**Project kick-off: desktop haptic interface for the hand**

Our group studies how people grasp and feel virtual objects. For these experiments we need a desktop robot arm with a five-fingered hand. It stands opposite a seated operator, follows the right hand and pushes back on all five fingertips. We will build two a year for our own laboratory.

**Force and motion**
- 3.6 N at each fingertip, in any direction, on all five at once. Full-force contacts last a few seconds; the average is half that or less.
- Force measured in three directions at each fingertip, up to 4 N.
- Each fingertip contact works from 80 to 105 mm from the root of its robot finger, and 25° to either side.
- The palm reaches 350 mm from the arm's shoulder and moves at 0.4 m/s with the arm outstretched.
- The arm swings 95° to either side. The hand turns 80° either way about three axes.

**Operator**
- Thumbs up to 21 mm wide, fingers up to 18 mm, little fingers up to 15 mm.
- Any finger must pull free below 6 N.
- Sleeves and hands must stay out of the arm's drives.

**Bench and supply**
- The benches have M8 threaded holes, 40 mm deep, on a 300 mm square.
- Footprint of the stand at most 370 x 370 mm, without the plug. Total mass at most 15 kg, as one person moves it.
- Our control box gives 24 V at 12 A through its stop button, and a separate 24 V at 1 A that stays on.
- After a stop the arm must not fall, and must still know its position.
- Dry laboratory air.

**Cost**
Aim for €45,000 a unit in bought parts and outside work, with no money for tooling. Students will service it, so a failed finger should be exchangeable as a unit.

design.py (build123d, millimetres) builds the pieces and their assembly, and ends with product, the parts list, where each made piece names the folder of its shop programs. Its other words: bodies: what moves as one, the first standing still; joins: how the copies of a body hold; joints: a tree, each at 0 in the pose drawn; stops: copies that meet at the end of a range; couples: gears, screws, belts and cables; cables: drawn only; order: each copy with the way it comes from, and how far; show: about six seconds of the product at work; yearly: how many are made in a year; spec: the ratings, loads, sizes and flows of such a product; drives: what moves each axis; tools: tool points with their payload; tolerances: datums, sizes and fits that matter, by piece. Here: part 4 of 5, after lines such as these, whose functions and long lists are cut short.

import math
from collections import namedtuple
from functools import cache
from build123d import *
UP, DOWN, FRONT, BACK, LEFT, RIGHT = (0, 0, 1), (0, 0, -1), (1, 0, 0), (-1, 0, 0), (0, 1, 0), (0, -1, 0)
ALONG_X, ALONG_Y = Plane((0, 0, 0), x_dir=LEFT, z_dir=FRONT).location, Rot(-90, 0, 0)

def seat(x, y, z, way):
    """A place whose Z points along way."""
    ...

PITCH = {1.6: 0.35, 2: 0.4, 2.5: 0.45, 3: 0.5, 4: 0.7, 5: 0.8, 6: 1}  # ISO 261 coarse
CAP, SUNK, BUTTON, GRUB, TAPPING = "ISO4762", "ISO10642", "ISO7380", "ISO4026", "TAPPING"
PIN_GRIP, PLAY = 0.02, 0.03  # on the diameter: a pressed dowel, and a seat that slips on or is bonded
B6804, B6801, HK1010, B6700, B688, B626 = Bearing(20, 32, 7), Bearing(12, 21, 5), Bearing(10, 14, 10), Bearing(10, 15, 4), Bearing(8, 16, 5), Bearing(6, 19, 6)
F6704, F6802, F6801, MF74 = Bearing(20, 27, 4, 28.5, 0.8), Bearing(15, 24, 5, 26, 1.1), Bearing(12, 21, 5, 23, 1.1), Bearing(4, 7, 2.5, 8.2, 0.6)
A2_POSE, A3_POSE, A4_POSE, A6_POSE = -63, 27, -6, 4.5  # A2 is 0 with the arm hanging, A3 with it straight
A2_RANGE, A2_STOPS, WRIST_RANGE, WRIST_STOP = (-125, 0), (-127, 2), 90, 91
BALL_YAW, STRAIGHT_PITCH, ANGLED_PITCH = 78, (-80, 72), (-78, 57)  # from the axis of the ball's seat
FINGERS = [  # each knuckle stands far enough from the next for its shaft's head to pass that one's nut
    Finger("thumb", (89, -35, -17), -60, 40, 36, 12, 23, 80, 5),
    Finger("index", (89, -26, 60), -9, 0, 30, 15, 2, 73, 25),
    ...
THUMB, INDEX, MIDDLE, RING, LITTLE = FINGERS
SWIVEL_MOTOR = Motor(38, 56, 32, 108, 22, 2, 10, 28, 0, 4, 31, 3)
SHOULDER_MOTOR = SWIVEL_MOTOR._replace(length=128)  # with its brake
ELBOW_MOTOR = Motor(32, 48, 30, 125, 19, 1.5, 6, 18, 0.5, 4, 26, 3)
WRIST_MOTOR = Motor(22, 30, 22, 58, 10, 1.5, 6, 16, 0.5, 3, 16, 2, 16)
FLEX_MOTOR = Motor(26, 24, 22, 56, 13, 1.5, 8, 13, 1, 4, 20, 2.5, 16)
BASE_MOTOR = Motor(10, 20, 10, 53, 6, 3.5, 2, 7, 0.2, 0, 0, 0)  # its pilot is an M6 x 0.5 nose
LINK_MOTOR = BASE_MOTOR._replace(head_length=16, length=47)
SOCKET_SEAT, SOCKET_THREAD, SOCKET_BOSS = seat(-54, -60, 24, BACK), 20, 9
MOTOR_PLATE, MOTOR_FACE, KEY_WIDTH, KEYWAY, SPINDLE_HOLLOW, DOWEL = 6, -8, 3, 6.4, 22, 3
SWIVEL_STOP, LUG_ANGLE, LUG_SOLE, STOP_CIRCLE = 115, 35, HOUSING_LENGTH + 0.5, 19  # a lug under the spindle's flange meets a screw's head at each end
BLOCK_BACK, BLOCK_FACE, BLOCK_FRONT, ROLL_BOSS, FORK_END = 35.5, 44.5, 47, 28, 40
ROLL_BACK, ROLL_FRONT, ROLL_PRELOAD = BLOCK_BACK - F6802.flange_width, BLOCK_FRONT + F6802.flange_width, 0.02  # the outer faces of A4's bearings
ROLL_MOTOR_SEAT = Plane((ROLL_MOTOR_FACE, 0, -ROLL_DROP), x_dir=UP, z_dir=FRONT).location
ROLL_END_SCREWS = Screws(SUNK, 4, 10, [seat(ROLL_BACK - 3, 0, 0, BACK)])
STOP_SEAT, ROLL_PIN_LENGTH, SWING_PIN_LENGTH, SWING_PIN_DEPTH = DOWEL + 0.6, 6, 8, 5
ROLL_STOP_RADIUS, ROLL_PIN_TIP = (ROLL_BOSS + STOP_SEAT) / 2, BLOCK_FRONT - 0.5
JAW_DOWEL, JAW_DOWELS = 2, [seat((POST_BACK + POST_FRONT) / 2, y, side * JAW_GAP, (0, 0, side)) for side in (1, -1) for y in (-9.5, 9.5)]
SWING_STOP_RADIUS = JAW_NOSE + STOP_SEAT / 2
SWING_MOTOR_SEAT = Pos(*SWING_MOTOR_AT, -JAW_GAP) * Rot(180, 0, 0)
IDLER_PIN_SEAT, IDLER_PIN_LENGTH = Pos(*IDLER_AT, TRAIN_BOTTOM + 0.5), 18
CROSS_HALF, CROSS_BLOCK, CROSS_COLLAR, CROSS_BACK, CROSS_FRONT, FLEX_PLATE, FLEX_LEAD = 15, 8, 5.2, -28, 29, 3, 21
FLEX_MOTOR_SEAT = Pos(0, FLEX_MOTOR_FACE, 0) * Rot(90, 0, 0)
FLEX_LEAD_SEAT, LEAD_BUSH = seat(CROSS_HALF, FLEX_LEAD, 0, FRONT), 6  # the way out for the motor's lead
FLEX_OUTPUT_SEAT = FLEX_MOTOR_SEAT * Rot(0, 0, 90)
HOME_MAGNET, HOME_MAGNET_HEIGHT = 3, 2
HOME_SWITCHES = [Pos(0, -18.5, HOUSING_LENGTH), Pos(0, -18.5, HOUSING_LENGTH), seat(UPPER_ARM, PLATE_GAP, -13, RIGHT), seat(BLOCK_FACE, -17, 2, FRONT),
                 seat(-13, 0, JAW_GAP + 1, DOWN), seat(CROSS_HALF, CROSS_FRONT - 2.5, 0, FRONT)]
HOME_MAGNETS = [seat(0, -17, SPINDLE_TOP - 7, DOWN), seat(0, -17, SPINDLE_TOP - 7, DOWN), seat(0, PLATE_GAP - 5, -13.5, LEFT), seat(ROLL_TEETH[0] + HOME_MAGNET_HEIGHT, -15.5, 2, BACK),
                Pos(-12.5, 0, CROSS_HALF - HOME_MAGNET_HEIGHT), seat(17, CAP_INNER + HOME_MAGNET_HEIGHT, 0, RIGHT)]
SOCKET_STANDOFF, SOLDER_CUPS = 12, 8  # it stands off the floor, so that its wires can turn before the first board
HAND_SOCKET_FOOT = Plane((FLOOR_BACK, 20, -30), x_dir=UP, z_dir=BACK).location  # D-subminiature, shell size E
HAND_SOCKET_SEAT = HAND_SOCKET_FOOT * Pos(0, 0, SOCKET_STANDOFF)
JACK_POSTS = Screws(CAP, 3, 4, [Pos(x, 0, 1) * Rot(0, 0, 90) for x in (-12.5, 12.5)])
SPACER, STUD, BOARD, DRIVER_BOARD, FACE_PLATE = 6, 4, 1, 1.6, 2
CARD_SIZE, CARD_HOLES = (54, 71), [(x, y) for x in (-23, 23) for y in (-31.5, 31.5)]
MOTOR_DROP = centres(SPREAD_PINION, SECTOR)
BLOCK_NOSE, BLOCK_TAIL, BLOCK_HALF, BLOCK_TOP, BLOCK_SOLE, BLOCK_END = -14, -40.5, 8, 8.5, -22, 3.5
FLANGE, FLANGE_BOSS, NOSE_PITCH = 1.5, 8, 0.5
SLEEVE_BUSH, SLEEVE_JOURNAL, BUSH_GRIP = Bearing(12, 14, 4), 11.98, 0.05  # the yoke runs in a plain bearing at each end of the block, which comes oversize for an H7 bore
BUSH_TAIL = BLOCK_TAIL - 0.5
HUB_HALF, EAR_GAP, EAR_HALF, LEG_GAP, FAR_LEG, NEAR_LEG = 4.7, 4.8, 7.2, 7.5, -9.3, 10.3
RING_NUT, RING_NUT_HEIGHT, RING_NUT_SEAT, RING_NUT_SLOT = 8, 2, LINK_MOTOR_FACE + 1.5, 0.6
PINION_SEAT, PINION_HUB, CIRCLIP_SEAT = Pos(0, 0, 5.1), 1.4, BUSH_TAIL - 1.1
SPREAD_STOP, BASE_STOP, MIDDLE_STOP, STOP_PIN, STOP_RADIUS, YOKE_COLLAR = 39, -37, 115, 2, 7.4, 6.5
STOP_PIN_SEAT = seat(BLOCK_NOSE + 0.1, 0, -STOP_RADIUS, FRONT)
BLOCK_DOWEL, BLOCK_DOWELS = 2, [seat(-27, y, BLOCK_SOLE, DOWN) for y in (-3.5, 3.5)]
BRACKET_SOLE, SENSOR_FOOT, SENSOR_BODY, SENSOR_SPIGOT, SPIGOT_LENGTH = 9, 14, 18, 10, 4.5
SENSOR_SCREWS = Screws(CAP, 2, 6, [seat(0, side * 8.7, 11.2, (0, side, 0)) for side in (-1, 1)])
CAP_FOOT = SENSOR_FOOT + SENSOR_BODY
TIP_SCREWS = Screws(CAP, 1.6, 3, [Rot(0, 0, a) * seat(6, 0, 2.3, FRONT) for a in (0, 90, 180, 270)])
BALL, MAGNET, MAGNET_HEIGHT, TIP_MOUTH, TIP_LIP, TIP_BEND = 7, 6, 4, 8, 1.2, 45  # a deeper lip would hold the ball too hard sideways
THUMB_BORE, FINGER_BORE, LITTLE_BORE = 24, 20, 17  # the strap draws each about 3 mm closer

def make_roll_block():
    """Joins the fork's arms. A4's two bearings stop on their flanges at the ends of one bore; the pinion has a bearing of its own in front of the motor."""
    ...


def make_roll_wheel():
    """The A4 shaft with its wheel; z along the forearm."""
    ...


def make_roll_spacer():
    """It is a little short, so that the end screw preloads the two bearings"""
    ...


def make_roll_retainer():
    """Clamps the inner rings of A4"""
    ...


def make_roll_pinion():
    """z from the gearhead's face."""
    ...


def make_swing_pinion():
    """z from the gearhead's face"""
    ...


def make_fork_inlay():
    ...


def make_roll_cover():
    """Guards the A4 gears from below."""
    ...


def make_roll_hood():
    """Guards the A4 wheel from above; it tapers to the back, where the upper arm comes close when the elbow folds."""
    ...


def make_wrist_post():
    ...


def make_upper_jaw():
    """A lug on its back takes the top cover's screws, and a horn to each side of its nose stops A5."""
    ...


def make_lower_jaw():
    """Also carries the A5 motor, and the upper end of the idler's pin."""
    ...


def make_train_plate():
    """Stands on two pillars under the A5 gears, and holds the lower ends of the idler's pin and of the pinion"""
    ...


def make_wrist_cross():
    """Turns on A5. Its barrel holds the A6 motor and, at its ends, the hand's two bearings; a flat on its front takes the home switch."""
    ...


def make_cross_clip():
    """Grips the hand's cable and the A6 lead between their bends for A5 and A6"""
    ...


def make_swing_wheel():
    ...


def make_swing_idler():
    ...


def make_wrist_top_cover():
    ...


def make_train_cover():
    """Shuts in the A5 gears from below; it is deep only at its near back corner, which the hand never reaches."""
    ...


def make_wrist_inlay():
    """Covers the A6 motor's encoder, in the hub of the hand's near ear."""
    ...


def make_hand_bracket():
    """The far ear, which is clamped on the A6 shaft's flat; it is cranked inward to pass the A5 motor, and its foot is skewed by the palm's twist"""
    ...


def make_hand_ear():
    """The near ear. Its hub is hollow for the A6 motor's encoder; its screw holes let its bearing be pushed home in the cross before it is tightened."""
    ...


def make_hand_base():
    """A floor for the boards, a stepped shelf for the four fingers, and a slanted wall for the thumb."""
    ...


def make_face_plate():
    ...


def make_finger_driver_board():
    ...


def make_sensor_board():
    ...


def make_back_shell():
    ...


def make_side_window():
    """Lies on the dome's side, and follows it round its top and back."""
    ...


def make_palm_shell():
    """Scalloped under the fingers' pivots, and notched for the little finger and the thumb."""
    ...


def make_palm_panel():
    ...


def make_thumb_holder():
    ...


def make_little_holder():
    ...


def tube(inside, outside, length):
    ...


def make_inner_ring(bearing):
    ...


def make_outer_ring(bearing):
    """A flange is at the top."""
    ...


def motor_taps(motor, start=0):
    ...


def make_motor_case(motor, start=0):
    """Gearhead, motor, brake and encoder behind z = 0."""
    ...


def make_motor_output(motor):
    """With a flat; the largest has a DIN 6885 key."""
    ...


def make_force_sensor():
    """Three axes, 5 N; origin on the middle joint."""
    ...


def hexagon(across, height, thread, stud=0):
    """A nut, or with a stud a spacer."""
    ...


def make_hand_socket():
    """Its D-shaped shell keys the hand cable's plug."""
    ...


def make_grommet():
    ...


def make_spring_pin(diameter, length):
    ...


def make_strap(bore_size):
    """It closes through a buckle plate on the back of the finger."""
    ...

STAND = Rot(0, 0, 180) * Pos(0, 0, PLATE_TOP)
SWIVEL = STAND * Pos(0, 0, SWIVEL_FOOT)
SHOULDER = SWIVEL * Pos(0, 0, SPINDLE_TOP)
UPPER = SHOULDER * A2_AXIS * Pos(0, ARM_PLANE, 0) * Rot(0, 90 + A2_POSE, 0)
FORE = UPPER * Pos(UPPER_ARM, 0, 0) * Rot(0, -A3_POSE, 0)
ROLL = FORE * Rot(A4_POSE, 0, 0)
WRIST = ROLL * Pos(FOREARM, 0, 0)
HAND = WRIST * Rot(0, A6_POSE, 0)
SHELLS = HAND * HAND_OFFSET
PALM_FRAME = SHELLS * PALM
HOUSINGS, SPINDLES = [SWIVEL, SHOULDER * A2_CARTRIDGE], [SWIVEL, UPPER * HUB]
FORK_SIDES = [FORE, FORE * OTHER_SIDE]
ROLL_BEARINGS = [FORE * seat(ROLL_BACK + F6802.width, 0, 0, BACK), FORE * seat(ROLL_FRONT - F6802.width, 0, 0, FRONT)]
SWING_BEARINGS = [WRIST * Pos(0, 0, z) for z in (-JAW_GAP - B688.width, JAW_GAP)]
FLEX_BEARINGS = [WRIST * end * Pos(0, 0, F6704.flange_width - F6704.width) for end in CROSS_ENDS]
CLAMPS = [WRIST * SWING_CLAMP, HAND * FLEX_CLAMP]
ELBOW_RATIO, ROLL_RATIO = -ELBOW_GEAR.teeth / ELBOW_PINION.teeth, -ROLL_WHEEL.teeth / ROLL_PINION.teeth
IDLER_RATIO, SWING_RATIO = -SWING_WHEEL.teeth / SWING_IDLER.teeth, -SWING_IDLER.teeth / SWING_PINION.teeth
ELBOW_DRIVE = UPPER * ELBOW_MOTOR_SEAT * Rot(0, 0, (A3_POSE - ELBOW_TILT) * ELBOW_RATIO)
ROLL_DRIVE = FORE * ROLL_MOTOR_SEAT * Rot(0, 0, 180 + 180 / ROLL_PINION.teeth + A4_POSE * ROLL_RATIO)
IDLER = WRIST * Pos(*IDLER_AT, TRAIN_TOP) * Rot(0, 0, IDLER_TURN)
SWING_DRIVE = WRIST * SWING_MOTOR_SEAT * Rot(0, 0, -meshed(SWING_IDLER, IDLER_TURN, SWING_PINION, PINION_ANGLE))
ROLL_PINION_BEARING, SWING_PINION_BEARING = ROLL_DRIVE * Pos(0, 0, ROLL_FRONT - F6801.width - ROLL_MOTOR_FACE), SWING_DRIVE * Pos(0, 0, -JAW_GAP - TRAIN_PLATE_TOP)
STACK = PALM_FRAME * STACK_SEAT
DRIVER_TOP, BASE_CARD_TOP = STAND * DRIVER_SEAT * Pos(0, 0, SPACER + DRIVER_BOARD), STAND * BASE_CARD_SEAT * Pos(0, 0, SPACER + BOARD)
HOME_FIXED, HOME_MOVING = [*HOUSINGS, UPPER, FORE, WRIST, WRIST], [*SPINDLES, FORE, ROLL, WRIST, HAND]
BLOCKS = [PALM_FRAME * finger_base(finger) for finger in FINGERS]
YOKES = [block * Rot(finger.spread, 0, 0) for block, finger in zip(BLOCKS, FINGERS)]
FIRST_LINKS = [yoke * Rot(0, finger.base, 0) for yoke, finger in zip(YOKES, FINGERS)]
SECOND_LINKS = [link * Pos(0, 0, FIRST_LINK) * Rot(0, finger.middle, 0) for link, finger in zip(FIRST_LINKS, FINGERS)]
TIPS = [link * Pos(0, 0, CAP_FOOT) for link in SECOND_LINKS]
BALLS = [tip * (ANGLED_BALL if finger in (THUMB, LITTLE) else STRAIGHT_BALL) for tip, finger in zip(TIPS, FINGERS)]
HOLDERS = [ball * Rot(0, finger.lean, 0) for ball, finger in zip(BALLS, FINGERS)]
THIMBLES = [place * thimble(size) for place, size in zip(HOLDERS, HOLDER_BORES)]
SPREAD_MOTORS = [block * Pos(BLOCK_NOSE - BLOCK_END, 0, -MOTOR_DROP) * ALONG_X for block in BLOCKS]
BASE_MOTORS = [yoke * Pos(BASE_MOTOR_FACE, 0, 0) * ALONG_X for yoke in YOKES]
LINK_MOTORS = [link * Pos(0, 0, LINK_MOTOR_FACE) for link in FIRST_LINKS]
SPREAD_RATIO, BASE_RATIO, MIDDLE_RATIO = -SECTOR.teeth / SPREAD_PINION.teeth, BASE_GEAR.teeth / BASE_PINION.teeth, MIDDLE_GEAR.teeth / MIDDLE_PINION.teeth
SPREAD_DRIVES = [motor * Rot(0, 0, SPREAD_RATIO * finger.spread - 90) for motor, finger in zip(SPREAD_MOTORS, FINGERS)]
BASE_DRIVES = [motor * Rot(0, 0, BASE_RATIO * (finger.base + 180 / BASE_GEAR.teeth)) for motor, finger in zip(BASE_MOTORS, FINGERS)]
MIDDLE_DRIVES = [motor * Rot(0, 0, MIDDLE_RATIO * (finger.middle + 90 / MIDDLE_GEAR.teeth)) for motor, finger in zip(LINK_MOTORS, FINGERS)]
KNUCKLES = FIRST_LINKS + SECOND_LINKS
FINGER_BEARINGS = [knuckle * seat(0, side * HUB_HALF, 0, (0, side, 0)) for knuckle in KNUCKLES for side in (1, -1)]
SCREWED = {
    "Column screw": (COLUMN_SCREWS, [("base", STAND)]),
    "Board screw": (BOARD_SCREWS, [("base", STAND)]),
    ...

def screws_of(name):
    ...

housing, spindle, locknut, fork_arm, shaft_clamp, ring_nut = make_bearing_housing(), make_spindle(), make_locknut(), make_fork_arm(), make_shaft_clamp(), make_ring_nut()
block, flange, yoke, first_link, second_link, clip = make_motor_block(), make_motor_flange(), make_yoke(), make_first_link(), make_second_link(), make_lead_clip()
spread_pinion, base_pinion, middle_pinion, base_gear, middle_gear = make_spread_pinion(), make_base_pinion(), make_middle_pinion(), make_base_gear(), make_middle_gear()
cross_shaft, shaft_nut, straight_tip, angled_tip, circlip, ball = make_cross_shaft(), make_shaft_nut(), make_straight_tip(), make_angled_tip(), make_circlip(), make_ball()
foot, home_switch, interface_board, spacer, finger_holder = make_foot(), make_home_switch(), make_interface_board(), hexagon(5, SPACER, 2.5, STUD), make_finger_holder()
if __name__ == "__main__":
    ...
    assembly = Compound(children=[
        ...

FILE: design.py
        FORE * make_fork_inlay(),  # Fork inlay
        FORE * make_roll_block(),  # Roll block
        FORE * make_roll_cover(),  # Roll cover
        FORE * make_roll_hood(),  # Roll hood
        FORE * ROLL_MOTOR_SEAT * make_motor_case(WRIST_MOTOR),  # Wrist motor-1
        WRIST * SWING_MOTOR_SEAT * make_motor_case(WRIST_MOTOR),  # Wrist motor-2
        *[drive * make_motor_output(WRIST_MOTOR) for drive in (ROLL_DRIVE, SWING_DRIVE)],  # Wrist output
        ROLL_DRIVE * make_roll_pinion(),  # Roll pinion
        ROLL_PINION_BEARING * make_outer_ring(F6801),  # Roll pinion bearing outer
        ROLL_PINION_BEARING * make_inner_ring(F6801),  # Roll pinion bearing inner
        *[place * make_outer_ring(F6802) for place in ROLL_BEARINGS],  # Roll bearing outer
        *[place * make_inner_ring(F6802) for place in ROLL_BEARINGS],  # Roll bearing inner
        ROLL * Rot(0, 90, 0) * make_roll_wheel(),  # Roll wheel
        ROLL * seat(ROLL_PIN_TIP + ROLL_PIN_LENGTH / 2, 0, ROLL_STOP_RADIUS, FRONT) * make_spring_pin(DOWEL, ROLL_PIN_LENGTH),  # Roll stop pin
        ROLL * seat(ROLL_BACK + F6802.width + ROLL_PRELOAD / 2, 0, 0, FRONT) * make_roll_spacer(),  # Roll spacer
        ROLL * ROLL_END_SCREWS.seats[0] * make_roll_retainer(),  # Roll retainer
        WRIST * make_wrist_post(),  # Wrist post
        *[WRIST * place * Pos(0, 0, -4) * tube(0, JAW_DOWEL, 8) for place in JAW_DOWELS],  # Jaw dowel
        WRIST * make_upper_jaw(),  # Upper jaw
        WRIST * make_lower_jaw(),  # Lower jaw
        *[place * make_outer_ring(B688) for place in SWING_BEARINGS],  # Swing bearing outer
        *[place * make_inner_ring(B688) for place in SWING_BEARINGS],  # Swing bearing inner
        IDLER * Pos(0, 0, -B626.width) * make_outer_ring(B626),  # Idler bearing outer
        IDLER * Pos(0, 0, -B626.width) * make_inner_ring(B626),  # Idler bearing inner
        WRIST * IDLER_PIN_SEAT * tube(0, B626.bore, IDLER_PIN_LENGTH),  # Idler pin
        IDLER * make_swing_idler(),  # Swing idler
        SWING_DRIVE * make_swing_pinion(),  # Swing pinion
        SWING_PINION_BEARING * make_outer_ring(B6700),  # Swing pinion bearing outer
        SWING_PINION_BEARING * make_inner_ring(B6700),  # Swing pinion bearing inner
        WRIST * make_train_plate(),  # Train plate
        WRIST * make_swing_wheel(),  # Swing wheel
        WRIST * make_wrist_top_cover(),  # Wrist top cover
        WRIST * make_train_cover(),  # Train cover
        WRIST * make_wrist_cross(),  # Wrist cross
        WRIST * Pos(SWING_STOP_RADIUS, 0, CROSS_HALF - SWING_PIN_DEPTH) * tube(0, DOWEL, SWING_PIN_LENGTH),  # Swing stop pin
        WRIST * make_cross_clip(),  # Cross clip
        *[place * shaft_clamp for place in CLAMPS],  # Shaft clamp
        *[place * make_outer_ring(F6704) for place in FLEX_BEARINGS],  # Flex bearing outer
        *[place * make_inner_ring(F6704) for place in FLEX_BEARINGS],  # Flex bearing inner
        WRIST * FLEX_MOTOR_SEAT * make_motor_case(FLEX_MOTOR, 45),  # A6 motor
        HAND * FLEX_OUTPUT_SEAT * make_motor_output(FLEX_MOTOR),  # A6 output
        HAND * make_hand_bracket(),  # Hand bracket
        HAND * make_hand_ear(),  # Hand ear
        HAND * make_wrist_inlay(),  # Wrist inlay
        PALM_FRAME * make_hand_base(),  # Hand base
        WRIST * FLEX_LEAD_SEAT * Pos(0, 0, -1.8) * tube(4, LEAD_BUSH, 2.5),  # Lead bush
        PALM_FRAME * make_grommet(),  # Lead grommet
        PALM_FRAME * HAND_SOCKET_SEAT * make_hand_socket(),  # Hand socket
        *[PALM_FRAME * HAND_SOCKET_FOOT * place * Pos(0, 0, -1) * hexagon(5, SOCKET_STANDOFF, JACK_POSTS.size, JACK_POSTS.length) for place in JACK_POSTS.seats],  # Socket standoff
        *[PALM_FRAME * HAND_SOCKET_SEAT * place * hexagon(5, 5, JACK_POSTS.size, JACK_POSTS.length) for place in JACK_POSTS.seats],  # Jack post
        *[STACK * Pos(x, y, k * (SPACER + BOARD)) * spacer for k in range(4) for x, y in CARD_HOLES],  # Spacer
        STACK * Pos(0, 0, SPACER) * interface_board,  # Interface board-2
        STACK * Pos(0, 0, 2 * SPACER + BOARD) * make_finger_driver_board(),  # Finger driver board
        STACK * Pos(0, 0, 3 * SPACER + 2 * BOARD) * make_sensor_board(),  # Sensor board
        PALM_FRAME * make_face_plate(),  # Face plate
        SHELLS * make_back_shell(),  # Back shell
        SHELLS * make_side_window(),  # Side window
        SHELLS * make_palm_shell(),  # Palm shell
        SHELLS * make_palm_panel(),  # Palm panel
        *[place * block for place in BLOCKS],  # Motor block
        *[place * ALONG_X * Pos(0, 0, x) * tube(SLEEVE_BUSH.bore + PLAY, SLEEVE_BUSH.outside + BUSH_GRIP, SLEEVE_BUSH.width) for place in BLOCKS for x in (BUSH_TAIL, BLOCK_NOSE - SLEEVE_BUSH.width)],  # Sleeve bush
        *[place * dowel * Pos(0, 0, -3.2) * tube(0, BLOCK_DOWEL, 6) for place in BLOCKS for dowel in BLOCK_DOWELS],  # Block dowel
        *[place * Pos(BLOCK_NOSE, 0, -MOTOR_DROP) * ALONG_X * flange for place in BLOCKS],  # Motor flange
        *[place * make_motor_case(BASE_MOTOR) for place in SPREAD_MOTORS + BASE_MOTORS],  # Base motor
        *[place * make_motor_output(BASE_MOTOR) for place in SPREAD_DRIVES + BASE_DRIVES],  # Base output
        *[place * make_motor_case(LINK_MOTOR) for place in LINK_MOTORS],  # Link motor
        *[place * make_motor_output(LINK_MOTOR) for place in MIDDLE_DRIVES],  # Link output
        *[place * Pos(0, 0, RING_NUT_SEAT) * ring_nut for place in FIRST_LINKS],  # Ring nut
        *[place * PINION_SEAT * spread_pinion for place in SPREAD_DRIVES],  # Spread pinion

        *[place * PINION_SEAT * base_pinion for place in BASE_DRIVES],  # Base pinion
        *[place * PINION_SEAT * middle_pinion for place in MIDDLE_DRIVES],  # Middle pinion
        *[place * yoke for place in YOKES],  # Yoke
        *[place * STOP_PIN_SEAT * Pos(0, 0, 2) * make_spring_pin(STOP_PIN, 4) for place in YOKES],  # Stop pin
        *[place * ALONG_X * Pos(0, 0, CIRCLIP_SEAT) * circlip for place in YOKES],  # Circlip
        *[place * make_outer_ring(MF74) for place in FINGER_BEARINGS],  # Finger bearing outer
        *[place * make_inner_ring(MF74) for place in FINGER_BEARINGS],  # Finger bearing inner
        *[place * Pos(0, HUB_HALF, 0) * Rot(90, 0, 0) * base_gear for place in FIRST_LINKS],  # Base gear
        *[place * Pos(0, HUB_HALF, 0) * Rot(90, 0, 0) * middle_gear for place in SECOND_LINKS],  # Middle gear
        *[place * ALONG_Y * cross_shaft for place in KNUCKLES],  # Cross shaft
        *[place * seat(0, FAR_LEG, 0, RIGHT) * shaft_nut for place in KNUCKLES],  # Shaft nut
        *[place * first_link for place in FIRST_LINKS],  # First link
        *[place * clip for place in FIRST_LINKS],  # Lead clip
        *[place * second_link for place in SECOND_LINKS],  # Second link
        *[place * make_force_sensor() for place in SECOND_LINKS],  # Force sensor
        *[place * straight_tip for place in TIPS[1:4]],  # Straight tip
        *[place * angled_tip for place in TIPS[::4]],  # Angled tip
        *[place * Pos(0, 0, -BALL / 2 - MAGNET_HEIGHT) * tube(0, MAGNET, MAGNET_HEIGHT) for place in BALLS],  # Magnet
        *[place * ball for place in HOLDERS],  # Ball
        HOLDERS[0] * make_thumb_holder(),  # Thumb holder
        *[place * finger_holder for place in HOLDERS[1:4]],  # Finger holder
        HOLDERS[4] * make_little_holder(),  # Little holder
        THIMBLES[0] * make_strap(THUMB_BORE),  # Thumb strap
        *[place * make_strap(FINGER_BORE) for place in THIMBLES[1:4]],  # Strap
        THIMBLES[4] * make_strap(LITTLE_BORE),  # Little strap
        *[frame * place * home_switch for frame, place in zip(HOME_FIXED, HOME_SWITCHES)],  # Home switch
        *[frame * place * tube(0, HOME_MAGNET, HOME_MAGNET_HEIGHT) for frame, place in zip(HOME_MOVING, HOME_MAGNETS)],  # Home magnet
        *screws_of("Column screw"),  # Column screw
        *screws_of("Board screw"),  # Board screw
        *screws_of("Base cover screw"),  # Base cover screw
        *screws_of("Column cover screw"),  # Column cover screw
        *screws_of("Gearhead screw"),  # Gearhead screw
        *screws_of("Stop screw"),  # Stop screw
        *screws_of("Shoulder stop screw"),  # Shoulder stop screw
        *screws_of("Swivel housing screw"),  # Swivel housing screw
        *screws_of("Shoulder housing screw"),  # Shoulder housing screw
        *screws_of("Flange screw"),  # Flange screw
        *screws_of("Shoulder cover screw"),  # Shoulder cover screw
        *screws_of("Shoulder cap screw"),  # Shoulder cap screw
        *screws_of("Elbow motor screw"),  # Elbow motor screw
        *screws_of("Near mount screw"),  # Near mount screw
        *screws_of("Far mount screw"),  # Far mount screw
        *screws_of("Arm shell screw"),  # Arm shell screw
        *screws_of("Side cover screw"),  # Side cover screw
        *screws_of("Crown screw"),  # Crown screw
        *screws_of("Fork screw"),  # Fork screw
        *screws_of("Fork cover screw"),  # Fork cover screw
        *screws_of("Flat cover screw"),  # Flat cover screw
        *screws_of("Fork clamp screw"),  # Fork clamp screw
        *screws_of("Wrist motor screw"),  # Wrist motor screw
        *screws_of("Roll cover screw"),  # Roll cover screw
        *screws_of("Roll hood screw"),  # Roll hood screw
        *screws_of("Roll end screw"),  # Roll end screw
        *screws_of("Post screw"),  # Post screw
        *screws_of("Upper jaw screw"),  # Upper jaw screw
        *screws_of("Lower jaw screw"),  # Lower jaw screw
        *screws_of("Train plate screw"),  # Train plate screw
        *screws_of("Clamp screw"),  # Clamp screw
        *screws_of("Cross clip screw"),  # Cross clip screw
        *screws_of("Top cover screw"),  # Top cover screw
        *screws_of("Train cover screw"),  # Train cover screw
        *screws_of("Train side screw"),  # Train side screw
        *screws_of("Flex motor screw"),  # Flex motor screw
        *screws_of("Hand screw"),  # Hand screw
        *screws_of("Hand ear screw"),  # Hand ear screw
        *screws_of("Face plate screw"),  # Face plate screw
        *screws_of("Back shell screw"),  # Back shell screw
        *screws_of("Palm shell screw"),  # Palm shell screw
        *screws_of("Block screw"),  # Block screw
        *screws_of("Motor flange screw"),  # Motor flange screw
        *screws_of("Motor lock screw"),  # Motor lock screw
        *screws_of("Clip screw"),  # Clip screw
        *screws_of("Sensor screw"),  # Sensor screw
        *screws_of("Tip screw"),  # Tip screw
    ])


# ================================================================ The product

def each(name, first, count):
    return [f"{name}-{first + k}" for k in range(count)]


def ones(*names, number=1):
    return [f"{name}-{number}" for name in names]


def at(frame, x=0, y=0, z=0):
    return [round(c, 3) for c in (frame * Pos(x, y, z)).position]


def way(frame, direction):
    return [round(c, 5) for c in (frame * Pos(*direction)).position - frame.position]


def made(material, finish, *names):
    return {name: {"folder": name.lower().replace(" ", "_"), "material": material, "finish": finish} for name in names}


def thread(male, diameter, start, end, pitch=0):
    return {"male": male, "d": diameter, "pitch": pitch or PITCH[diameter], "from": start, "to": end}


def tapped(screws, start, end, frame=Location()):
    return [thread(False, screws.size, at(frame * place, z=-start), at(frame * place, z=-end)) for place in screws.seats]


def gear_motor(case, output, name, motor, grams, finish="black paint", start=0):
    threads = [thread(False, motor.bolt_size, at(place), at(place, z=-2.6 * motor.bolt_size)) for place in motor_taps(motor, start)]
    return {case: {"bought": name, "finish": finish, "grams": grams, "threads": threads or [thread(True, motor.pilot, [0, 0, motor.pilot_height], [0, 0, 0], NOSE_PITCH)]},
            output: {"bought": name, "material": "steel C45", "finish": "steel"}}


def bearing(name, bought, **more):
    return {f"{name} {ring}": {"bought": bought, **more} for ring in ("outer", "inner")}


def steel(bought, **more):
    return {"bought": bought, "material": "spring steel", "finish": "blackened steel", **more}


GREY, BLUE, BLACK, CREAM = "#77757a paint", "#1d1c48 paint", "#161616 paint", "#e6dcc0 plastic"
ANODISED, SILVER = "#1c1c1e anodised", "aluminium"
BEARING_STEEL = {"material": "bearing steel 100Cr6", "finish": "steel"}
PIECES = {
    **made("aluminium 6061-T6", ANODISED, "Base plate", "Motor plate", "Bearing housing", "Shoulder bracket", "Arm cheek", "Elbow motor mount", "Roll block", "Roll retainer", "Wrist post", "Upper jaw",
           "Lower jaw", "Train plate", "Spindle spacer", "Roll spacer", "Hand base", "Face plate", "Motor block", "Straight tip", "Angled tip", "Column"),
    **made("aluminium 7075-T6", ANODISED, "Spindle", "Arm beam", "Fork arm", "Wrist cross", "Hand bracket", "Motor flange", "First link", "Second link"),
    **made("aluminium 7075-T6", SILVER, "Hand ear"),
    # Every gear's teeth are hardened, and run in grease
    **made("case-hardening steel 16MnCr5", "steel", "Elbow pinion", "Elbow gear", "Roll pinion", "Roll wheel", "Swing pinion", "Swing idler", "Swing wheel", "Spread pinion", "Base pinion", "Middle pinion",
           "Base gear", "Middle gear"),
    **made("alloy steel 42CrMo4", "steel", "Elbow shaft", "Cross shaft", "Shaft nut"),
    **made("alloy steel 42CrMo4", "blackened steel", "Yoke"),
    **made("PA12", GREY, "Front base cover", "Rear base cover", "Front column cover", "Rear column cover", "Arm shell", "Side cover", "Fork cover", "Roll cover", "Roll hood", "Wrist top cover", "Train cover",
           "Back shell", "Palm shell"),
    **made("PA12", BLUE, "Shoulder cap", "Shoulder drum", "Side inlay", "Fork inlay", "Wrist inlay", "Palm panel"),
    **made("PA12", BLACK, "Shoulder cover", "Side window", "Lead clip"),
    **made("PA12", CREAM, "Thumb holder", "Finger holder", "Little holder"),
    **made("FR4", "green", "Interface board", "Arm driver board", "Finger driver board", "Sensor board"),
    **made("alloy steel 42CrMo4", "steel", "Shaft clamp", "Ring nut"),
    **made("PA12", GREY, "Flat fork cover"),
    **made("PA12", BLACK, "Cross clip"),
    **gear_motor("A1 motor", "A1 output", "AC servo gear motor 24 V 30 W, 38 mm planetary gearhead 375:1, encoder", SWIVEL_MOTOR, 400),
    **gear_motor("A2 motor", "A2 output", "AC servo gear motor 24 V 30 W, 38 mm planetary gearhead 375:1, brake, encoder", SHOULDER_MOTOR, 450),
    **gear_motor("A3 motor", "A3 output", "AC servo gear motor 24 V 30 W, 32 mm planetary gearhead 111:1, brake, encoder", ELBOW_MOTOR, 360, start=45),
    **gear_motor("Wrist motor", "Wrist output", "DC gear motor 24 V 12 W, 22 mm planetary gearhead 231:1, encoder", WRIST_MOTOR, 110),
    **gear_motor("A6 motor", "A6 output", "DC gear motor 24 V 12 W, 26 mm planetary gearhead 479:1, encoder", FLEX_MOTOR, 130, start=45),
    **gear_motor("Base motor", "Base output", "DC gear motor 12 V 1.5 W, 10 mm planetary gearhead 256:1, encoder", BASE_MOTOR, 18),
    **gear_motor("Link motor", "Link output", "DC gear motor 12 V 2 W, 10 mm planetary gearhead 64:1, encoder", LINK_MOTOR, 17),
    **bearing("Spindle bearing", "BEARING 6804"),
    **bearing("Arm bearing", "BEARING 6801"),
    **bearing("Swing bearing", "BEARING 688"),
    **bearing("Idler bearing", "BEARING 626"),
    **bearing("Roll bearing", "flanged ball bearing F6802ZZ 15 x 24 x 5", **BEARING_STEEL),
    **bearing("Roll pinion bearing", "flanged ball bearing F6801ZZ 12 x 21 x 5", **BEARING_STEEL),
    **bearing("Swing pinion bearing", "ball bearing 6700ZZ 10 x 15 x 4", **BEARING_STEEL),
    **bearing("Flex bearing", "flanged ball bearing F6704ZZ 20 x 27 x 4", **BEARING_STEEL),
    **bearing("Finger bearing", "flanged ball bearing MF74ZZ 4 x 7 x 2.5", **BEARING_STEEL),
    "Force sensor": {"bought": "three-axis force sensor 5 N, 14 x 27, 5 V bridge", "finish": ANODISED, "grams": 7,
                     "threads": tapped(SENSOR_SCREWS._replace(seats=[seat(0, y * SENSOR_SPIGOT / 2, SENSOR_SCREWS.seats[0].position.Z, (0, y, 0)) for y in (1, -1)]), 0, 3)
                     + tapped(TIP_SCREWS, 1, 4, Pos(0, 0, CAP_FOOT))},
    "Needle bearing": {"bought": "drawn cup needle bearing HK1010 10 x 14 x 10", **BEARING_STEEL, "grams": 4},
    "Sleeve bush": {"bought": "self-lubricating polymer plain bearing 12 x 14 x 4", "material": "PA6-GF30", "finish": "dark grey plastic"},
    "Foot": {"bought": "self-adhesive rubber foot 25 x 8 with a steel sleeve for M8", "material": "rubber", "finish": "black rubber"},
    "Thermal pad": {"bought": "self-adhesive thermal pad 50 x 40 x 7, soft silicone, 3 W/mK", "material": "silicone", "finish": "grey rubber", "grams": 40},
    "Socket": {"bought": "keyed panel socket M20, 20 poles, 48 V 10 A", "finish": "nickel", "grams": 25, "threads": [thread(True, SOCKET_THREAD, [0, 0, 0], [0, 0, -16], 1)]},
    "Socket nut": {"bought": "panel nut M20 x 1", "material": "brass C360", "finish": "nickel", "threads": [thread(False, SOCKET_THREAD, [0, 0, 0], [0, 0, 3], 1)]},
    "Spacer": {"bought": "hexagon spacer M2.5 x 6, male and female", "material": "aluminium 6061-T6", "finish": SILVER,
               "threads": [thread(True, 2.5, [0, 0, 0], [0, 0, -STUD]), thread(False, 2.5, [0, 0, SPACER], [0, 0, 1])]},
    "Locknut": {"bought": "locknut KM4, M20 x 1", "material": "steel C45", "finish": "steel", "threads": [thread(False, 20, [0, 0, 0], [0, 0, 6], 1)]},
    "Flange dowel": {"bought": "ISO2338 3x8"},
    "Fork dowel": {"bought": "ISO2338 3x10"},
    "Swing stop pin": {"bought": "ISO2338 3x8"},
    "Roll stop pin": steel("spring pin ISO 8752 3 x 6"),
    "Fork washer": steel("washer ISO 7093 M4"),
    "Jaw dowel": {"bought": "ISO2338 2x8"},
    "Idler pin": {"bought": "ISO2338 6x18"},
    "Stop pin": steel("spring pin ISO 8752 2 x 4"),
    "Block dowel": {"bought": "ISO2338 2x6"},
    "Hand socket": {"bought": "keyed panel socket, D-sub DE-15 with solder cups, 3 A a pole", "finish": "nickel", "grams": 6},
    "Socket standoff": {"bought": "hexagon spacer M3 x 12, male and female", "material": "aluminium 6061-T6", "finish": SILVER,
                        "threads": [thread(True, JACK_POSTS.size, [0, 0, 0], [0, 0, -JACK_POSTS.length]), thread(False, JACK_POSTS.size, [0, 0, SOCKET_STANDOFF], [0, 0, SOCKET_STANDOFF - 2 * JACK_POSTS.size])]},
    "Jack post": {"bought": "D-sub jack post M3 x 5", "material": "brass C360", "finish": "nickel", "threads": [thread(True, JACK_POSTS.size, [0, 0, 0], [0, 0, -JACK_POSTS.length])]},
    "Lead bush": {"bought": "rubber cable bush 6 x 4 x 2.5", "material": "rubber", "finish": "black rubber"},
    "Lead grommet": {"bought": "rubber edge grommet strip for 3 mm plate", "material": "rubber", "finish": "black rubber"},
    "Elbow gear pin": steel("spring pin ISO 8752 3 x 18"),
    "Circlip": steel("circlip DIN 471 12 x 1", flexible=True),
    "Magnet": {"bought": "MAGNET 6x4"},  # grade N52: 5 N on the ball
    "Ball": {"bought": "BALL 7"},
    **{name: {"bought": f"hook-and-loop finger strap 10 mm with buckle plate, size {size}", "material": "fabric", "finish": "#f1ebdc fabric"}
       for name, size in (("Thumb strap", "L"), ("Strap", "M"), ("Little strap", "S"))},
    "Home switch": {"bought": "Hall switch 5 V 3.5 mT, flat TO-92 with leads", "finish": "black plastic", "grams": 0.2},
    "Home magnet": {"bought": "MAGNET 3x2"},
    **{name: {"bought": f"{s.standard} {'' if s.standard == TAPPING else 'M'}{s.size}x{s.length}"} for name, (s, uses) in SCREWED.items()},
}

BODIES = {
    "base": [],
    "shoulder": [*ones("Spindle", "Spindle spacer", "Locknut", "Flange dowel", "A1 output", "Shoulder bracket", "A2 motor", "Shoulder cover", "Shoulder cap"), "Bearing housing-2",
                 *each("Spindle bearing inner", 1, 2), *each("Spindle bearing outer", 3, 2)],
    "upper arm": [*ones("Spindle", "Spindle spacer", "Locknut", "Flange dowel", number=2), *each("Spindle bearing inner", 3, 2), *each("Arm bearing outer", 1, 2), *each("Needle bearing", 1, 2),
                  *ones("A2 output", "Arm beam", "Arm cheek", "Elbow motor mount", "A3 motor", "Arm shell", "Side cover", "Side inlay", "Shoulder drum")],
    "A3 pinion": ones("A3 output", "Elbow pinion"),
    "forearm": [*ones("Elbow shaft", "Elbow gear", "Elbow gear pin", "Roll block", "Roll cover", "Roll hood", "Wrist motor", "Roll pinion bearing outer"), *each("Arm bearing inner", 1, 2),
                *each("Roll bearing outer", 1, 2), *each("Fork arm", 1, 2), *each("Fork washer", 1, 4), *each("Fork dowel", 1, 4), *ones("Fork cover", "Flat fork cover", "Fork inlay")],
    "A4 pinion": ones("Wrist output", "Roll pinion", "Roll pinion bearing inner"),
    "wrist": [*ones("Roll wheel", "Roll stop pin", "Roll spacer", "Roll retainer", "Wrist post", "Upper jaw", "Lower jaw", "Idler pin", "Idler bearing inner", "Train plate", "Swing pinion bearing outer", "Wrist top cover",
                    "Train cover"), "Wrist motor-2", *each("Jaw dowel", 1, 4), *each("Roll bearing inner", 1, 2), *each("Swing bearing outer", 1, 2)],
    "A5 pinion": ["Wrist output-2", *ones("Swing pinion", "Swing pinion bearing inner")],
    "A5 idler": ones("Swing idler", "Idler bearing outer"),
    "cross": [*ones("Wrist cross", "Swing stop pin", "Cross clip", "Lead bush", "Swing wheel", "Shaft clamp", "A6 motor"), *each("Swing bearing inner", 1, 2), *each("Flex bearing outer", 1, 2)],
    "hand": [*ones("A6 output", "Hand bracket", "Hand ear", "Wrist inlay", "Hand base", "Finger driver board", "Sensor board", "Face plate", "Back shell", "Side window", "Palm shell", "Palm panel"),
             *ones("Hand socket", "Lead grommet"), "Interface board-2", *each("Flex bearing inner", 1, 2), *each("Jack post", 1, 2), *each("Spacer", 9, 16), *each("Motor block", 1, 5), *each("Block dowel", 1, 10),
             *each("Motor flange", 1, 5), *each("Base motor", 1, 5), *each("Sleeve bush", 1, 10), *each("Socket standoff", 1, 2), "Shaft clamp-2"],
}


def seated(name, number, housing, shaft, outer="press"):
    return [[f"{name} outer-{number}", housing, outer], [f"{name} inner-{number}", shaft, "press"]]


# Every screw, nut and motor nose is set with medium threadlocker, which is not listed
JOINS = [
    *[join for k in range(4) for join in seated("Spindle bearing", k + 1, f"Bearing housing-{k // 2 + 1}", f"Spindle-{k // 2 + 1}")],
    *seated("Arm bearing", 1, "Arm beam-1", "Elbow shaft-1"), *seated("Arm bearing", 2, "Arm cheek-1", "Elbow shaft-1"),
    *[[cup, "Elbow motor mount-1", "press"] for cup in each("Needle bearing", 1, 2)], *[[foot, "Base plate-1", "glue"] for foot in each("Foot", 1, 4)],
    *[[f"Fork arm-{k}", "Elbow shaft-1", "clamp"] for k in (1, 2)], ["Shaft clamp-1", "Wrist cross-1", "clamp"], ["Shaft clamp-2", "A6 output-1", "clamp"],
    *[[f"Fork dowel-{k + 1}", piece, "press"] for k in range(4) for piece in (f"Fork arm-{k // 2 + 1}", "Roll block-1")],
    ["Roll stop pin-1", "Roll wheel-1", "press"], ["Swing stop pin-1", "Wrist cross-1", "press"],
    *seated("Roll bearing", 1, "Roll block-1", "Roll wheel-1"), *seated("Roll bearing", 2, "Roll block-1", "Roll wheel-1"), *seated("Roll pinion bearing", 1, "Roll block-1", "Roll pinion-1"),
    *seated("Swing bearing", 1, "Lower jaw-1", "Wrist cross-1"), *seated("Swing bearing", 2, "Upper jaw-1", "Wrist cross-1"), *seated("Swing pinion bearing", 1, "Train plate-1", "Swing pinion-1"),
    *seated("Flex bearing", 1, "Wrist cross-1", "Hand bracket-1"), ["Flex bearing inner-2", "Hand ear-1", "press"],
    ["Idler bearing outer-1", "Swing idler-1", "press"], ["Idler pin-1", "Lower jaw-1", "press"],
    ["Elbow pinion-1", "A3 output-1", "glue"], ["Roll pinion-1", "Wrist output-1", "glue"], ["Swing pinion-1", "Wrist output-2", "glue"],
    *[[f"Flange dowel-{k}", f"Spindle-{k}", "press"] for k in (1, 2)], *[[dowel, "Wrist post-1", "press"] for dowel in each("Jaw dowel", 1, 4)],
    ["Elbow gear pin-1", "Elbow gear-1", "press"], ["Lead bush-1", "Wrist cross-1", "press"], ["Thermal pad-1", "Base plate-1", "glue"],
    # Inlays and palm panel hide screws or a motor: their glue is a peelable tape
    *[[*ones(*pair), "glue"] for pair in (("Side inlay", "Side cover"), ("Fork inlay", "Fork cover"), ("Shoulder drum", "Arm shell"), ("Wrist inlay", "Hand ear"), ("Side window", "Back shell"), ("Palm panel", "Palm shell"))],
]


def hinge(name, on, moves, frame, axis, limits=None, pose=0):
    joint = {"name": name, "type": "hinge", "on": on, "moves": moves, "at": at(frame), "axis": way(frame, axis)}
    return {**joint, "range": [limit - pose for limit in limits]} if limits else joint


def couple(follows, drive, ratio, follower, driver):
    return {"follows": follows, "drive": drive, "ratio": ratio, "between": [follower, driver]}


def stop(joint, angle, moving, fixed):
    return {"joint": joint, "at": angle, "between": [moving, fixed]}


def drive(joint, case, output, rated, peak, speed, **more):
    return {"joint": joint, "by": [case, output], "rated": rated, "peak": peak, "speed": speed, **more}


# The controller's ranges. It also keeps wrist and hand off the stand (with the upper arm hanging, A3 stays above 65) and off the folded upper arm,
# the hand off the wrist's covers where A5 and A6 are both far out, the thumb off the palm's edge where it is spread toward the fingers and half bent, and the fingers off each other.
JOINTS = [
    hinge("A1", "base", "shoulder", SHOULDER, UP, (-110, 110)),
    hinge("A2", "shoulder", "upper arm", UPPER, LEFT, A2_RANGE, A2_POSE),
    hinge("A3", "upper arm", "forearm", FORE, RIGHT, (0, 145), A3_POSE),
    hinge("A4", "forearm", "wrist", ROLL * Pos(BLOCK_FRONT, 0, 0), FRONT, (-WRIST_RANGE, WRIST_RANGE), A4_POSE),
    hinge("A5", "wrist", "cross", WRIST, UP, (-WRIST_RANGE, WRIST_RANGE)),
    hinge("A6", "cross", "hand", WRIST * FLEX_MOTOR_SEAT, DOWN, (-WRIST_RANGE, WRIST_RANGE), A6_POSE),
    hinge("A3 pinion", "upper arm", "A3 pinion", ELBOW_DRIVE, UP),
    hinge("A4 pinion", "forearm", "A4 pinion", ROLL_DRIVE, UP),
    hinge("A5 idler", "wrist", "A5 idler", IDLER, UP),
    hinge("A5 pinion", "wrist", "A5 pinion", SWING_DRIVE, DOWN),
]
COUPLES = [
    couple("A3 pinion", "A3", ELBOW_RATIO, "Elbow pinion-1", "Elbow gear-1"),
    couple("A4 pinion", "A4", ROLL_RATIO, "Roll pinion-1", "Roll wheel-1"),
    couple("A5 idler", "A5", IDLER_RATIO, "Swing idler-1", "Swing wheel-1"),
    couple("A5 pinion", "A5 idler", SWING_RATIO, "Swing pinion-1", "Swing idler-1"),
]
# Rated: motor torque x ratio x efficiency (0.7 for A1, A2, F1 and F3; 0.6 for A3, the wrist and F2); peak: at the driver's current limit.
# Motors: A1 to A3 57 mN m at 5000 rpm, A4 to A6 17 mN m at 6400 rpm, F1 and F2 1.54 mN m and F3 2 mN m at 9300 rpm.
DRIVES = [
    drive("A1", "A1 motor-1", "A1 output-1", 15, 21, 80),
    drive("A2", "A2 motor-1", "A2 output-1", 15, 21, 80, brake=True),
    drive("A3", "A3 motor-1", "A3 output-1", 8, 11, 135, brake=True),
    drive("A4", "Wrist motor-1", "Wrist output-1", 4.8, 6.6, 80),
    drive("A5", "Wrist motor-2", "Wrist output-2", 4.8, 6.6, 80),
    drive("A6", "A6 motor-1", "A6 output-1", 4.8, 6.6, 80),
]
STOPS = [
    *[stop("A1", side * SWIVEL_STOP, "Spindle-1", f"Stop screw-{n}") for side, n in ((1, 1), (-1, 2))],
    *[stop("A2", angle - A2_POSE, "Spindle-2", f"Shoulder stop screw-{n}") for angle, n in zip(A2_STOPS, (2, 1))],
    *[stop(joint, side * WRIST_STOP - pose, moving, fixed) for side in (1, -1) for joint, pose, moving, fixed in
      (("A4", A4_POSE, "Roll stop pin-1", "Roll block-1"), ("A5", 0, "Swing stop pin-1", "Upper jaw-1"), ("A6", A6_POSE, "Hand bracket-1", "Wrist cross-1"))],
]
TIP_NAMES = ["Angled tip-1", *each("Straight tip", 1, 3), "Angled tip-2"]
HOLDER_NAMES, STRAP_NAMES = ["Thumb holder-1", *each("Finger holder", 1, 3), "Little holder-1"], ["Thumb strap-1", *each("Strap", 1, 3), "Little strap-1"]
SHAFT_PARTS = ("Cross shaft", "Shaft nut")

for k, finger in enumerate(FINGERS):
    name, n, m = finger.name, k + 1, k + 6  # the second motor and the second cross shaft are numbered on from 6
    BODIES |= {
        f"{name} yoke": [*ones("Yoke", "Stop pin", "Circlip", number=n), f"Base motor-{m}", *each("Finger bearing outer", 2 * n - 1, 2)],
        f"{name} first link": [*ones("First link", "Lead clip", "Link motor", "Ring nut", "Base gear", *SHAFT_PARTS, number=n), *each("Finger bearing inner", 2 * n - 1, 2), *each("Finger bearing outer", 2 * m - 1, 2)],
        f"{name} second link": [*ones("Second link", "Force sensor", "Magnet", "Middle gear", number=n), TIP_NAMES[k], *ones(*SHAFT_PARTS, number=m), *each("Finger bearing inner", 2 * m - 1, 2)],
        f"{name} holder": [f"Ball-{n}", HOLDER_NAMES[k], STRAP_NAMES[k]],
        f"{name} F1 pinion": [f"Base output-{n}", f"Spread pinion-{n}"],
        f"{name} F2 pinion": [f"Base output-{m}", f"Base pinion-{n}"],
        f"{name} F3 pinion": [f"Link output-{n}", f"Middle pinion-{n}"],
    }
    JOINS += [
        *[[ring, f"Yoke-{n}", "press"] for ring in each("Finger bearing outer", 2 * n - 1, 2)], *[[ring, f"First link-{n}", "press"] for ring in each("Finger bearing outer", 2 * m - 1, 2)],
        [f"Stop pin-{n}", f"Yoke-{n}", "press"], *[[copy, f"Motor block-{n}", "press"] for piece in ("Block dowel", "Sleeve bush") for copy in each(piece, 2 * n - 1, 2)],
        # Retaining compound takes the play out of every flat and square
        *[[f"Cross shaft-{shaft}", f"{piece}-{n}", "glue"] for shaft, piece in ((n, "Base gear"), (n, "First link"), (m, "Middle gear"), (m, "Second link"))],
        [f"Spread pinion-{n}", f"Base output-{n}", "glue"], [f"Base pinion-{n}", f"Base output-{m}", "glue"], [f"Middle pinion-{n}", f"Link output-{n}", "glue"],
        [f"Magnet-{n}", TIP_NAMES[k], "glue"], [f"Ball-{n}", HOLDER_NAMES[k], "glue"], [f"Circlip-{n}", f"Yoke-{n}", "snap"],
        [STRAP_NAMES[k], HOLDER_NAMES[k], "glue"],  # only its inner end; the rest wraps round and closes on itself
    ]
    JOINTS += [
        hinge(f"{name} F1", "hand", f"{name} yoke", YOKES[k], FRONT, (-finger.spread_range, finger.spread_range), finger.spread),
        hinge(f"{name} F2", f"{name} yoke", f"{name} first link", FIRST_LINKS[k], LEFT, (-35, 90), finger.base),
        hinge(f"{name} F3", f"{name} first link", f"{name} second link", SECOND_LINKS[k], LEFT, (0, 112), finger.middle),
        hinge(f"{name} F1 pinion", "hand", f"{name} F1 pinion", SPREAD_DRIVES[k], UP),
        hinge(f"{name} F2 pinion", f"{name} yoke", f"{name} F2 pinion", BASE_DRIVES[k], UP),
        hinge(f"{name} F3 pinion", f"{name} first link", f"{name} F3 pinion", MIDDLE_DRIVES[k], UP),
        {**hinge(f"{name} ball", f"{name} second link", f"{name} holder", BALLS[k], LEFT), "type": "ball", "holds_by": [f"Magnet-{n}", f"Ball-{n}"],  # the operator's finger moves it, and it pulls off at 5 N
         "range": {"tilt": [-BALL_YAW, BALL_YAW], "lean": [-BALL_YAW, BALL_YAW], "turn": [limit - finger.lean for limit in (ANGLED_PITCH if finger in (THUMB, LITTLE) else STRAIGHT_PITCH)]},
         "after": {f"{name} F3": -finger.middle}},
    ]
    COUPLES += [
        couple(f"{name} F1 pinion", f"{name} F1", SPREAD_RATIO, f"Spread pinion-{n}", f"Yoke-{n}"),
        couple(f"{name} F2 pinion", f"{name} F2", BASE_RATIO, f"Base pinion-{n}", f"Base gear-{n}"),
        couple(f"{name} F3 pinion", f"{name} F3", MIDDLE_RATIO, f"Middle pinion-{n}", f"Middle gear-{n}"),
    ]
    DRIVES += [
        drive(f"{name} F1", f"Base motor-{n}", f"Base output-{n}", 0.81, 1.18, 70),
        drive(f"{name} F2", f"Base motor-{m}", f"Base output-{m}", 0.49, 0.82, 104),
        drive(f"{name} F3", f"Link motor-{n}", f"Link output-{n}", 0.188, 0.27, 300),
    ]
    STOPS += [
        *[stop(f"{name} F1", side * SPREAD_STOP - finger.spread, f"Stop pin-{n}", f"Motor flange-{n}") for side in (-1, 1)],
        stop(f"{name} F2", BASE_STOP - finger.base, f"First link-{n}", f"Yoke-{n}"),
        stop(f"{name} F3", MIDDLE_STOP - finger.middle, f"Second link-{n}", f"First link-{n}"),
    ]

ARM_LINKS = ["base", "shoulder", "upper arm", "forearm", "wrist", "cross", "hand"]
HOME_SEATS = [("Bearing housing-1", "Spindle-1"), ("Bearing housing-2", "Spindle-2"), ("Arm beam-1", "Elbow gear-1"), ("Roll block-1", "Roll wheel-1"), ("Upper jaw-1", "Wrist cross-1"),
              ("Wrist cross-1", "Hand ear-1")]
for n, (fixed, moving) in enumerate(HOME_SEATS, 1):
    BODIES[ARM_LINKS[n - 1]].append(f"Home switch-{n}")
    BODIES[ARM_LINKS[n]].append(f"Home magnet-{n}")
    JOINS += [[f"Home switch-{n}", fixed, "glue"], [f"Home magnet-{n}", moving, "glue"]]

for name, (screws, uses) in SCREWED.items():
    for k, (body, frame) in enumerate(uses):
        BODIES[body] += each(name, k * len(screws.seats) + 1, len(screws.seats))


def put(copies, frame=None, direction=UP, travel=0, **more):
    step = {"put": [copies] if isinstance(copies, str) else copies}
    return {**step, "from": way(frame, direction), "travel": travel} if frame else {**step, **more}


def rings(name, number, frame, direction, travel=10):
    return put(ones(f"{name} outer", f"{name} inner", number=number), frame, direction, travel)


def group(name, steps, frame, direction, travel):
    return [{"group": name, "steps": steps}, put(f"@{name}", frame, direction, travel)]


def fasten(name, use=0, reach=12):
    """One step for each direction that the set's screws come from."""
    screws, uses = SCREWED[name]
    steps = {}
    for copy, place in zip(each(name, use * len(screws.seats) + 1, len(screws.seats)), screws.seats):
        frame = uses[use][1] * place
        steps.setdefault(tuple(way(frame, UP)), put([], frame, UP, screws.length + reach))["put"].append(copy)
    return list(steps.values())


def home_switch_on(n):
    return put(f"Home switch-{n}", HOME_FIXED[n - 1] * HOME_SWITCHES[n - 1], UP, 8)


def home_magnet_on(n):
    return put(f"Home magnet-{n}", HOME_MOVING[n - 1] * HOME_MAGNETS[n - 1], UP, 8)


def cartridge(k):
    frame = HOUSINGS[k - 1]
    steps = [put(f"Bearing housing-{k}"), rings("Spindle bearing", 2 * k - 1, frame, DOWN, 20), put(f"Spindle spacer-{k}", frame, UP, 25), rings("Spindle bearing", 2 * k, frame, UP), home_switch_on(k),
             *fasten(("Stop screw", "Shoulder stop screw")[k - 1]), *group(f"spindle {k}", [put(f"Spindle-{k}"), home_magnet_on(k)], frame, UP, 40), put(f"Locknut-{k}", frame, DOWN, 15), put(f"Flange dowel-{k}", frame, UP, 10)]
    return group(f"cartridge {k}", steps, frame, UP, 25)


def knuckle(number, link, frame):
    """The two bearings close on the face gear that lies between the ears; then link, cross shaft and nut."""
    return [rings("Finger bearing", 2 * number - 1, frame, LEFT, 5), rings("Finger bearing", 2 * number, frame, RIGHT, 5), *link,
            put(f"Cross shaft-{number}", frame, LEFT, 25), put(f"Shaft nut-{number}", frame, RIGHT, 6)]


def finger_unit(k):
    n, m, block, yoke, first, second = k + 1, k + 6, BLOCKS[k], YOKES[k], FIRST_LINKS[k], SECOND_LINKS[k]
    tip = [put(f"Second link-{n}"), put(f"Force sensor-{n}", second, UP, 10), *fasten("Sensor screw", k), put(TIP_NAMES[k], second, UP, 10), *fasten("Tip screw", k, 5), put(f"Magnet-{n}", BALLS[k], UP, 10)]
    link = [put(f"First link-{n}"), put(ones("Link motor", "Link output", number=n), first, DOWN, 75), *fasten("Motor lock screw", k), put(f"Ring nut-{n}", first, UP, 18),
            put(f"Middle pinion-{n}", first, UP, 15), put(f"Middle gear-{n}", first, UP, 15),
            *knuckle(m, group(f"tip {n}", tip, second, UP, 25), second), put(f"Lead clip-{n}", first, BACK, 15), *fasten("Clip screw", k, 5)]
    spread = [put(f"Motor block-{n}"), put(f"Sleeve bush-{2 * n - 1}", block, BACK, 6), put(f"Sleeve bush-{2 * n}", block, FRONT, 6), put(each("Block dowel", 2 * n - 1, 2), block, DOWN, 6),
              put(f"Motor flange-{n}", block, FRONT, 8), *fasten("Motor flange screw", k), put(ones("Base motor", "Base output", number=n), block, BACK, 35),
              put(f"Spread pinion-{n}", block, FRONT, 6)]
    steps = [*spread, *group(f"yoke {n}", [put(f"Yoke-{n}"), put(f"Stop pin-{n}", yoke, FRONT, 20)], block, FRONT, 35),
             put(f"Circlip-{n}", block, BACK, 6), put(ones("Base motor", "Base output", number=m), block, BACK, 40),
             put(f"Base pinion-{n}", yoke, FRONT, 15), put(f"Base gear-{n}", yoke, FRONT, 15), *knuckle(n, group(f"link {n}", link, first, UP, 25), first)]
    return [*group(f"finger {n}", steps, block, UP, 40), *fasten("Block screw", k, 3)]


def fork_side(n):
    """The dowels are driven into holes that were reamed through arm and roll block together, and the washer keeps them in."""
    side = FORK_SIDES[n - 1]
    return [put(each("Fork dowel", 2 * n - 1, 2), side, LEFT, 12), put(each("Fork washer", 2 * n - 1, 2), side, LEFT, 8), *fasten("Fork screw", n - 1), *fasten("Fork clamp screw", n - 1)]


STAND_STEPS = [
    put("Base plate-1"), put(each("Foot", 1, 4), STAND, DOWN, 8), put("Column-1", STAND, UP, 10), *fasten("Column screw"),
    put(each("Spacer", 1, 8), STAND, UP, 10), put("Thermal pad-1", STAND, UP, 10), put(ones("Arm driver board", "Interface board"), STAND, UP, 15), *fasten("Board screw"),
    *group("A1 drive", [put("Motor plate-1"), put(ones("A1 motor", "A1 output"), SWIVEL, DOWN, 35), *fasten("Gearhead screw")], SWIVEL, UP, 125),
    *cartridge(1), *fasten("Swivel housing screw"),
    put("Front column cover-1", STAND, FRONT, 45), put("Rear column cover-1", STAND, BACK, 45), *fasten("Column cover screw"),
    *group("rear cover", [put("Rear base cover-1"), put("Socket-1", STAND, BACK, 20), put("Socket nut-1", STAND, FRONT, 15)], STAND, UP, 40), put("Front base cover-1", STAND, UP, 40), *fasten("Base cover screw"),
]
SHOULDER_STEPS = [
    put("Shoulder bracket-1", SHOULDER, UP, 10), *fasten("Flange screw"), put(ones("A2 motor", "A2 output"), SHOULDER, RIGHT, 35), *fasten("Gearhead screw", 1), *cartridge(2), *fasten("Shoulder housing screw"),
    put("Shoulder cover-1", SHOULDER, RIGHT, 150), *fasten("Shoulder cover screw"), put("Shoulder cap-1", SHOULDER, RIGHT, 65), *fasten("Shoulder cap screw"),
]
ELBOW_DRIVE_STEPS = [
    put("Elbow motor mount-1"), *[put(cup, ELBOW_DRIVE, UP, 25) for cup in each("Needle bearing", 1, 2)],
    put(ones("A3 motor", "A3 output"), ELBOW_DRIVE, DOWN, 25), *fasten("Elbow motor screw"), put("Elbow pinion-1", ELBOW_DRIVE, UP, 25),
]
UPPER_ARM_STEPS = [
    put("Arm beam-1"), rings("Arm bearing", 1, UPPER, RIGHT), home_switch_on(3),
    *group("elbow shaft", [put("Elbow shaft-1"), put("Elbow gear-1", FORE, LEFT, 30), put("Elbow gear pin-1", FORE, FRONT, 25), home_magnet_on(3)], UPPER, RIGHT, 20),
    *group("A3 drive", ELBOW_DRIVE_STEPS, UPPER, RIGHT, 50), *fasten("Near mount screw"),
    *group("cheek", [put("Arm cheek-1"), rings("Arm bearing", 2, UPPER, LEFT)], UPPER, RIGHT, 20), *fasten("Far mount screw"),
    *group("arm shell", [put("Arm shell-1"), put("Shoulder drum-1", UPPER, RIGHT, 55)], UPPER, RIGHT, 60), *fasten("Arm shell screw"),
]
SWING_TRAIN_STEPS = [
    put(ones("Wrist motor", "Wrist output", number=2), WRIST, UP, 20), *fasten("Wrist motor screw", 1),
    put("Swing wheel-1", WRIST, DOWN, 15), put("Shaft clamp-1", CLAMPS[0], UP, 10), *fasten("Clamp screw"),
    *group("idler", [put("Swing idler-1"), rings("Idler bearing", 1, WRIST, UP)], WRIST, DOWN, 15),
    *group("train plate", [put("Train plate-1"), rings("Swing pinion bearing", 1, WRIST, UP), put("Swing pinion-1", WRIST, UP, 10)], WRIST, DOWN, 15), *fasten("Train plate screw"),
]
CROSS_STEPS = [
    put("Wrist cross-1"), put(ones("A6 motor", "A6 output"), WRIST, LEFT, 70), *fasten("Flex motor screw"), rings("Flex bearing", 1, WRIST, RIGHT, 12),
    put("Lead bush-1", WRIST, FRONT, 8), home_magnet_on(5), home_switch_on(6), put("Swing stop pin-1", WRIST, UP, 8), put("Cross clip-1", WRIST, FRONT, 10), *fasten("Cross clip screw"),
]
FOREARM_STEPS = [
    put("Roll block-1"), rings("Roll bearing", 1, FORE, BACK), put("Roll spacer-1", FORE, FRONT, 10), rings("Roll bearing", 2, FORE, FRONT), home_switch_on(4),
    put(ones("Wrist motor", "Wrist output"), FORE, BACK, 25), *fasten("Wrist motor screw"), *group("roll pinion", [put("Roll pinion-1"), rings("Roll pinion bearing", 1, FORE, BACK)], FORE, FRONT, 15),
    *group("roll wheel", [put("Roll wheel-1"), home_magnet_on(4), put("Roll stop pin-1", FORE, BACK, 8)], FORE, FRONT, 25), put("Roll retainer-1", FORE, BACK, 8), *fasten("Roll end screw"), put("Wrist post-1", FORE, FRONT, 10), *fasten("Post screw"),
    put(each("Jaw dowel", 1, 2), WRIST, UP, 6), put(each("Jaw dowel", 3, 2), WRIST, DOWN, 6),
    *group("lower jaw", [put("Lower jaw-1"), rings("Swing bearing", 1, WRIST, UP), put("Idler pin-1", WRIST, DOWN, 10)], WRIST, DOWN, 15), *fasten("Lower jaw screw"), *group("cross", CROSS_STEPS, WRIST, UP, 40),
    *group("upper jaw", [put("Upper jaw-1"), rings("Swing bearing", 2, WRIST, DOWN), home_switch_on(5)], WRIST, UP, 15), *fasten("Upper jaw screw"),
    put("Wrist top cover-1", WRIST, UP, 15), *fasten("Top cover screw"), *SWING_TRAIN_STEPS, put("Train cover-1", WRIST, DOWN, 30), *fasten("Train cover screw"), *fasten("Train side screw"),
    put("Roll cover-1", FORE, DOWN, 45), *fasten("Roll cover screw"), put("Roll hood-1", FORE, UP, 25), *fasten("Roll hood screw"),
]

HAND_STEPS = [
    put("Hand base-1"), put("Lead grommet-1", PALM_FRAME, BACK, 6), put(each("Socket standoff", 1, 2), PALM_FRAME, BACK, 10), put("Hand socket-1", PALM_FRAME, BACK, 12),
    put(each("Jack post", 1, 2), PALM_FRAME, BACK, 10),
    *[step for k in (4, 3, 1, 2, 0) for step in finger_unit(k)],
    *[put(copies, PALM_FRAME, FRONT, 30) for k, card in enumerate(("Interface board-2", "Finger driver board-1", "Sensor board-1", "Face plate-1")) for copies in (each("Spacer", 9 + 4 * k, 4), card)],
    *fasten("Face plate screw"), put("Back shell-1", path=[way(PALM_FRAME, (-14, -1, -4)), way(HAND, (-17, -1, -2)), way(HAND, (-60, 0, 0))]), *fasten("Back shell screw"), put("Side window-1", HAND, LEFT, 8),
    put("Palm shell-1", PALM_FRAME, FRONT, 20), *fasten("Palm shell screw"), put("Palm panel-1", HAND, FRONT, 8), put("Hand bracket-1", PALM_FRAME, BACK, 35), *fasten("Hand screw"),
    put("Shaft clamp-2", HAND, UP, 12), *fasten("Clamp screw", 1),  # left loose until the hand is on the A6 shaft
]
ORDER = [
    *STAND_STEPS, *SHOULDER_STEPS, *group("upper arm", UPPER_ARM_STEPS, UPPER, LEFT, 60), *fasten("Flange screw", 1), put("Side cover-1", UPPER, LEFT, 45), *fasten("Side cover screw"), *fasten("Crown screw"),
    put("Side inlay-1", UPPER, LEFT, 8),
    put("Fork arm-1", FORE, LEFT, 10), put("Fork arm-2", FORE, RIGHT, 10), *group("forearm", FOREARM_STEPS, FORE, FRONT, 70), *fork_side(1), *fork_side(2),
    {"group": "hand", "steps": HAND_STEPS}, put("@hand", path=[way(HAND, (0, -10.5, 0)), way(HAND, (40, 0, 0))]),
    {"group": "near ear", "steps": [put("Hand ear-1"), rings("Flex bearing", 2, HAND, RIGHT), home_magnet_on(6)]}, put("@near ear", path=[way(HAND, (0, 9.2, 0)), way(HAND, (-35, 0, 0))]), *fasten("Hand ear screw"),
    put("Wrist inlay-1", HAND, LEFT, 5),
    put("Fork cover-1", FORE, LEFT, 15), *fasten("Fork cover screw"), put("Fork inlay-1", FORE, LEFT, 8), put("Flat fork cover-1", FORE, RIGHT, 15), *fasten("Flat cover screw"),
    *[step for k, place in enumerate(HOLDERS)
      for step in group(f"holder {k + 1}", [put(HOLDER_NAMES[k]), put(f"Ball-{k + 1}", place, DOWN, 8), put(STRAP_NAMES[k], THIMBLES[k], UP, 30)], BALLS[k], UP, 10)],
]


def cable(diameter, *runs, finish="black rubber"):
    """Each run is a body, a frame and points in that frame."""
    points = [(body, (frame * Pos(*point)).position) for body, frame, *places in runs for point in places]
    steps = [(b - a).normalized() for (_, a), (_, b) in zip(points, points[1:])]
    ways = [(a + b).normalized() for a, b in zip(steps[:1] + steps, steps + steps[-1:])]
    return {"d": diameter, "finish": finish, "through": [[body, [round(c, 1) for c in point], [round(c, 3) for c in heading]] for (body, point), heading in zip(points, ways)]}


def on_board(body, card, port, *points):
    """Points in the frame of a connector, whose mouth looks up or toward -Y."""
    return (body, card * Pos(*port[:2]) * Rot(0, 0, port[2]), *points)


def from_side(body, card, port):
    return on_board(body, card, port, (0, -1, 1.5), (0, -6, 1.7))


def into_side(body, card, port):
    return on_board(body, card, port, (0, -6, 1.7), (0, -1, 1.5))


def from_driver(port):
    return on_board("base", DRIVER_TOP, port, (0, 0, 3), (0, 0, 12), (5, 0, 17))
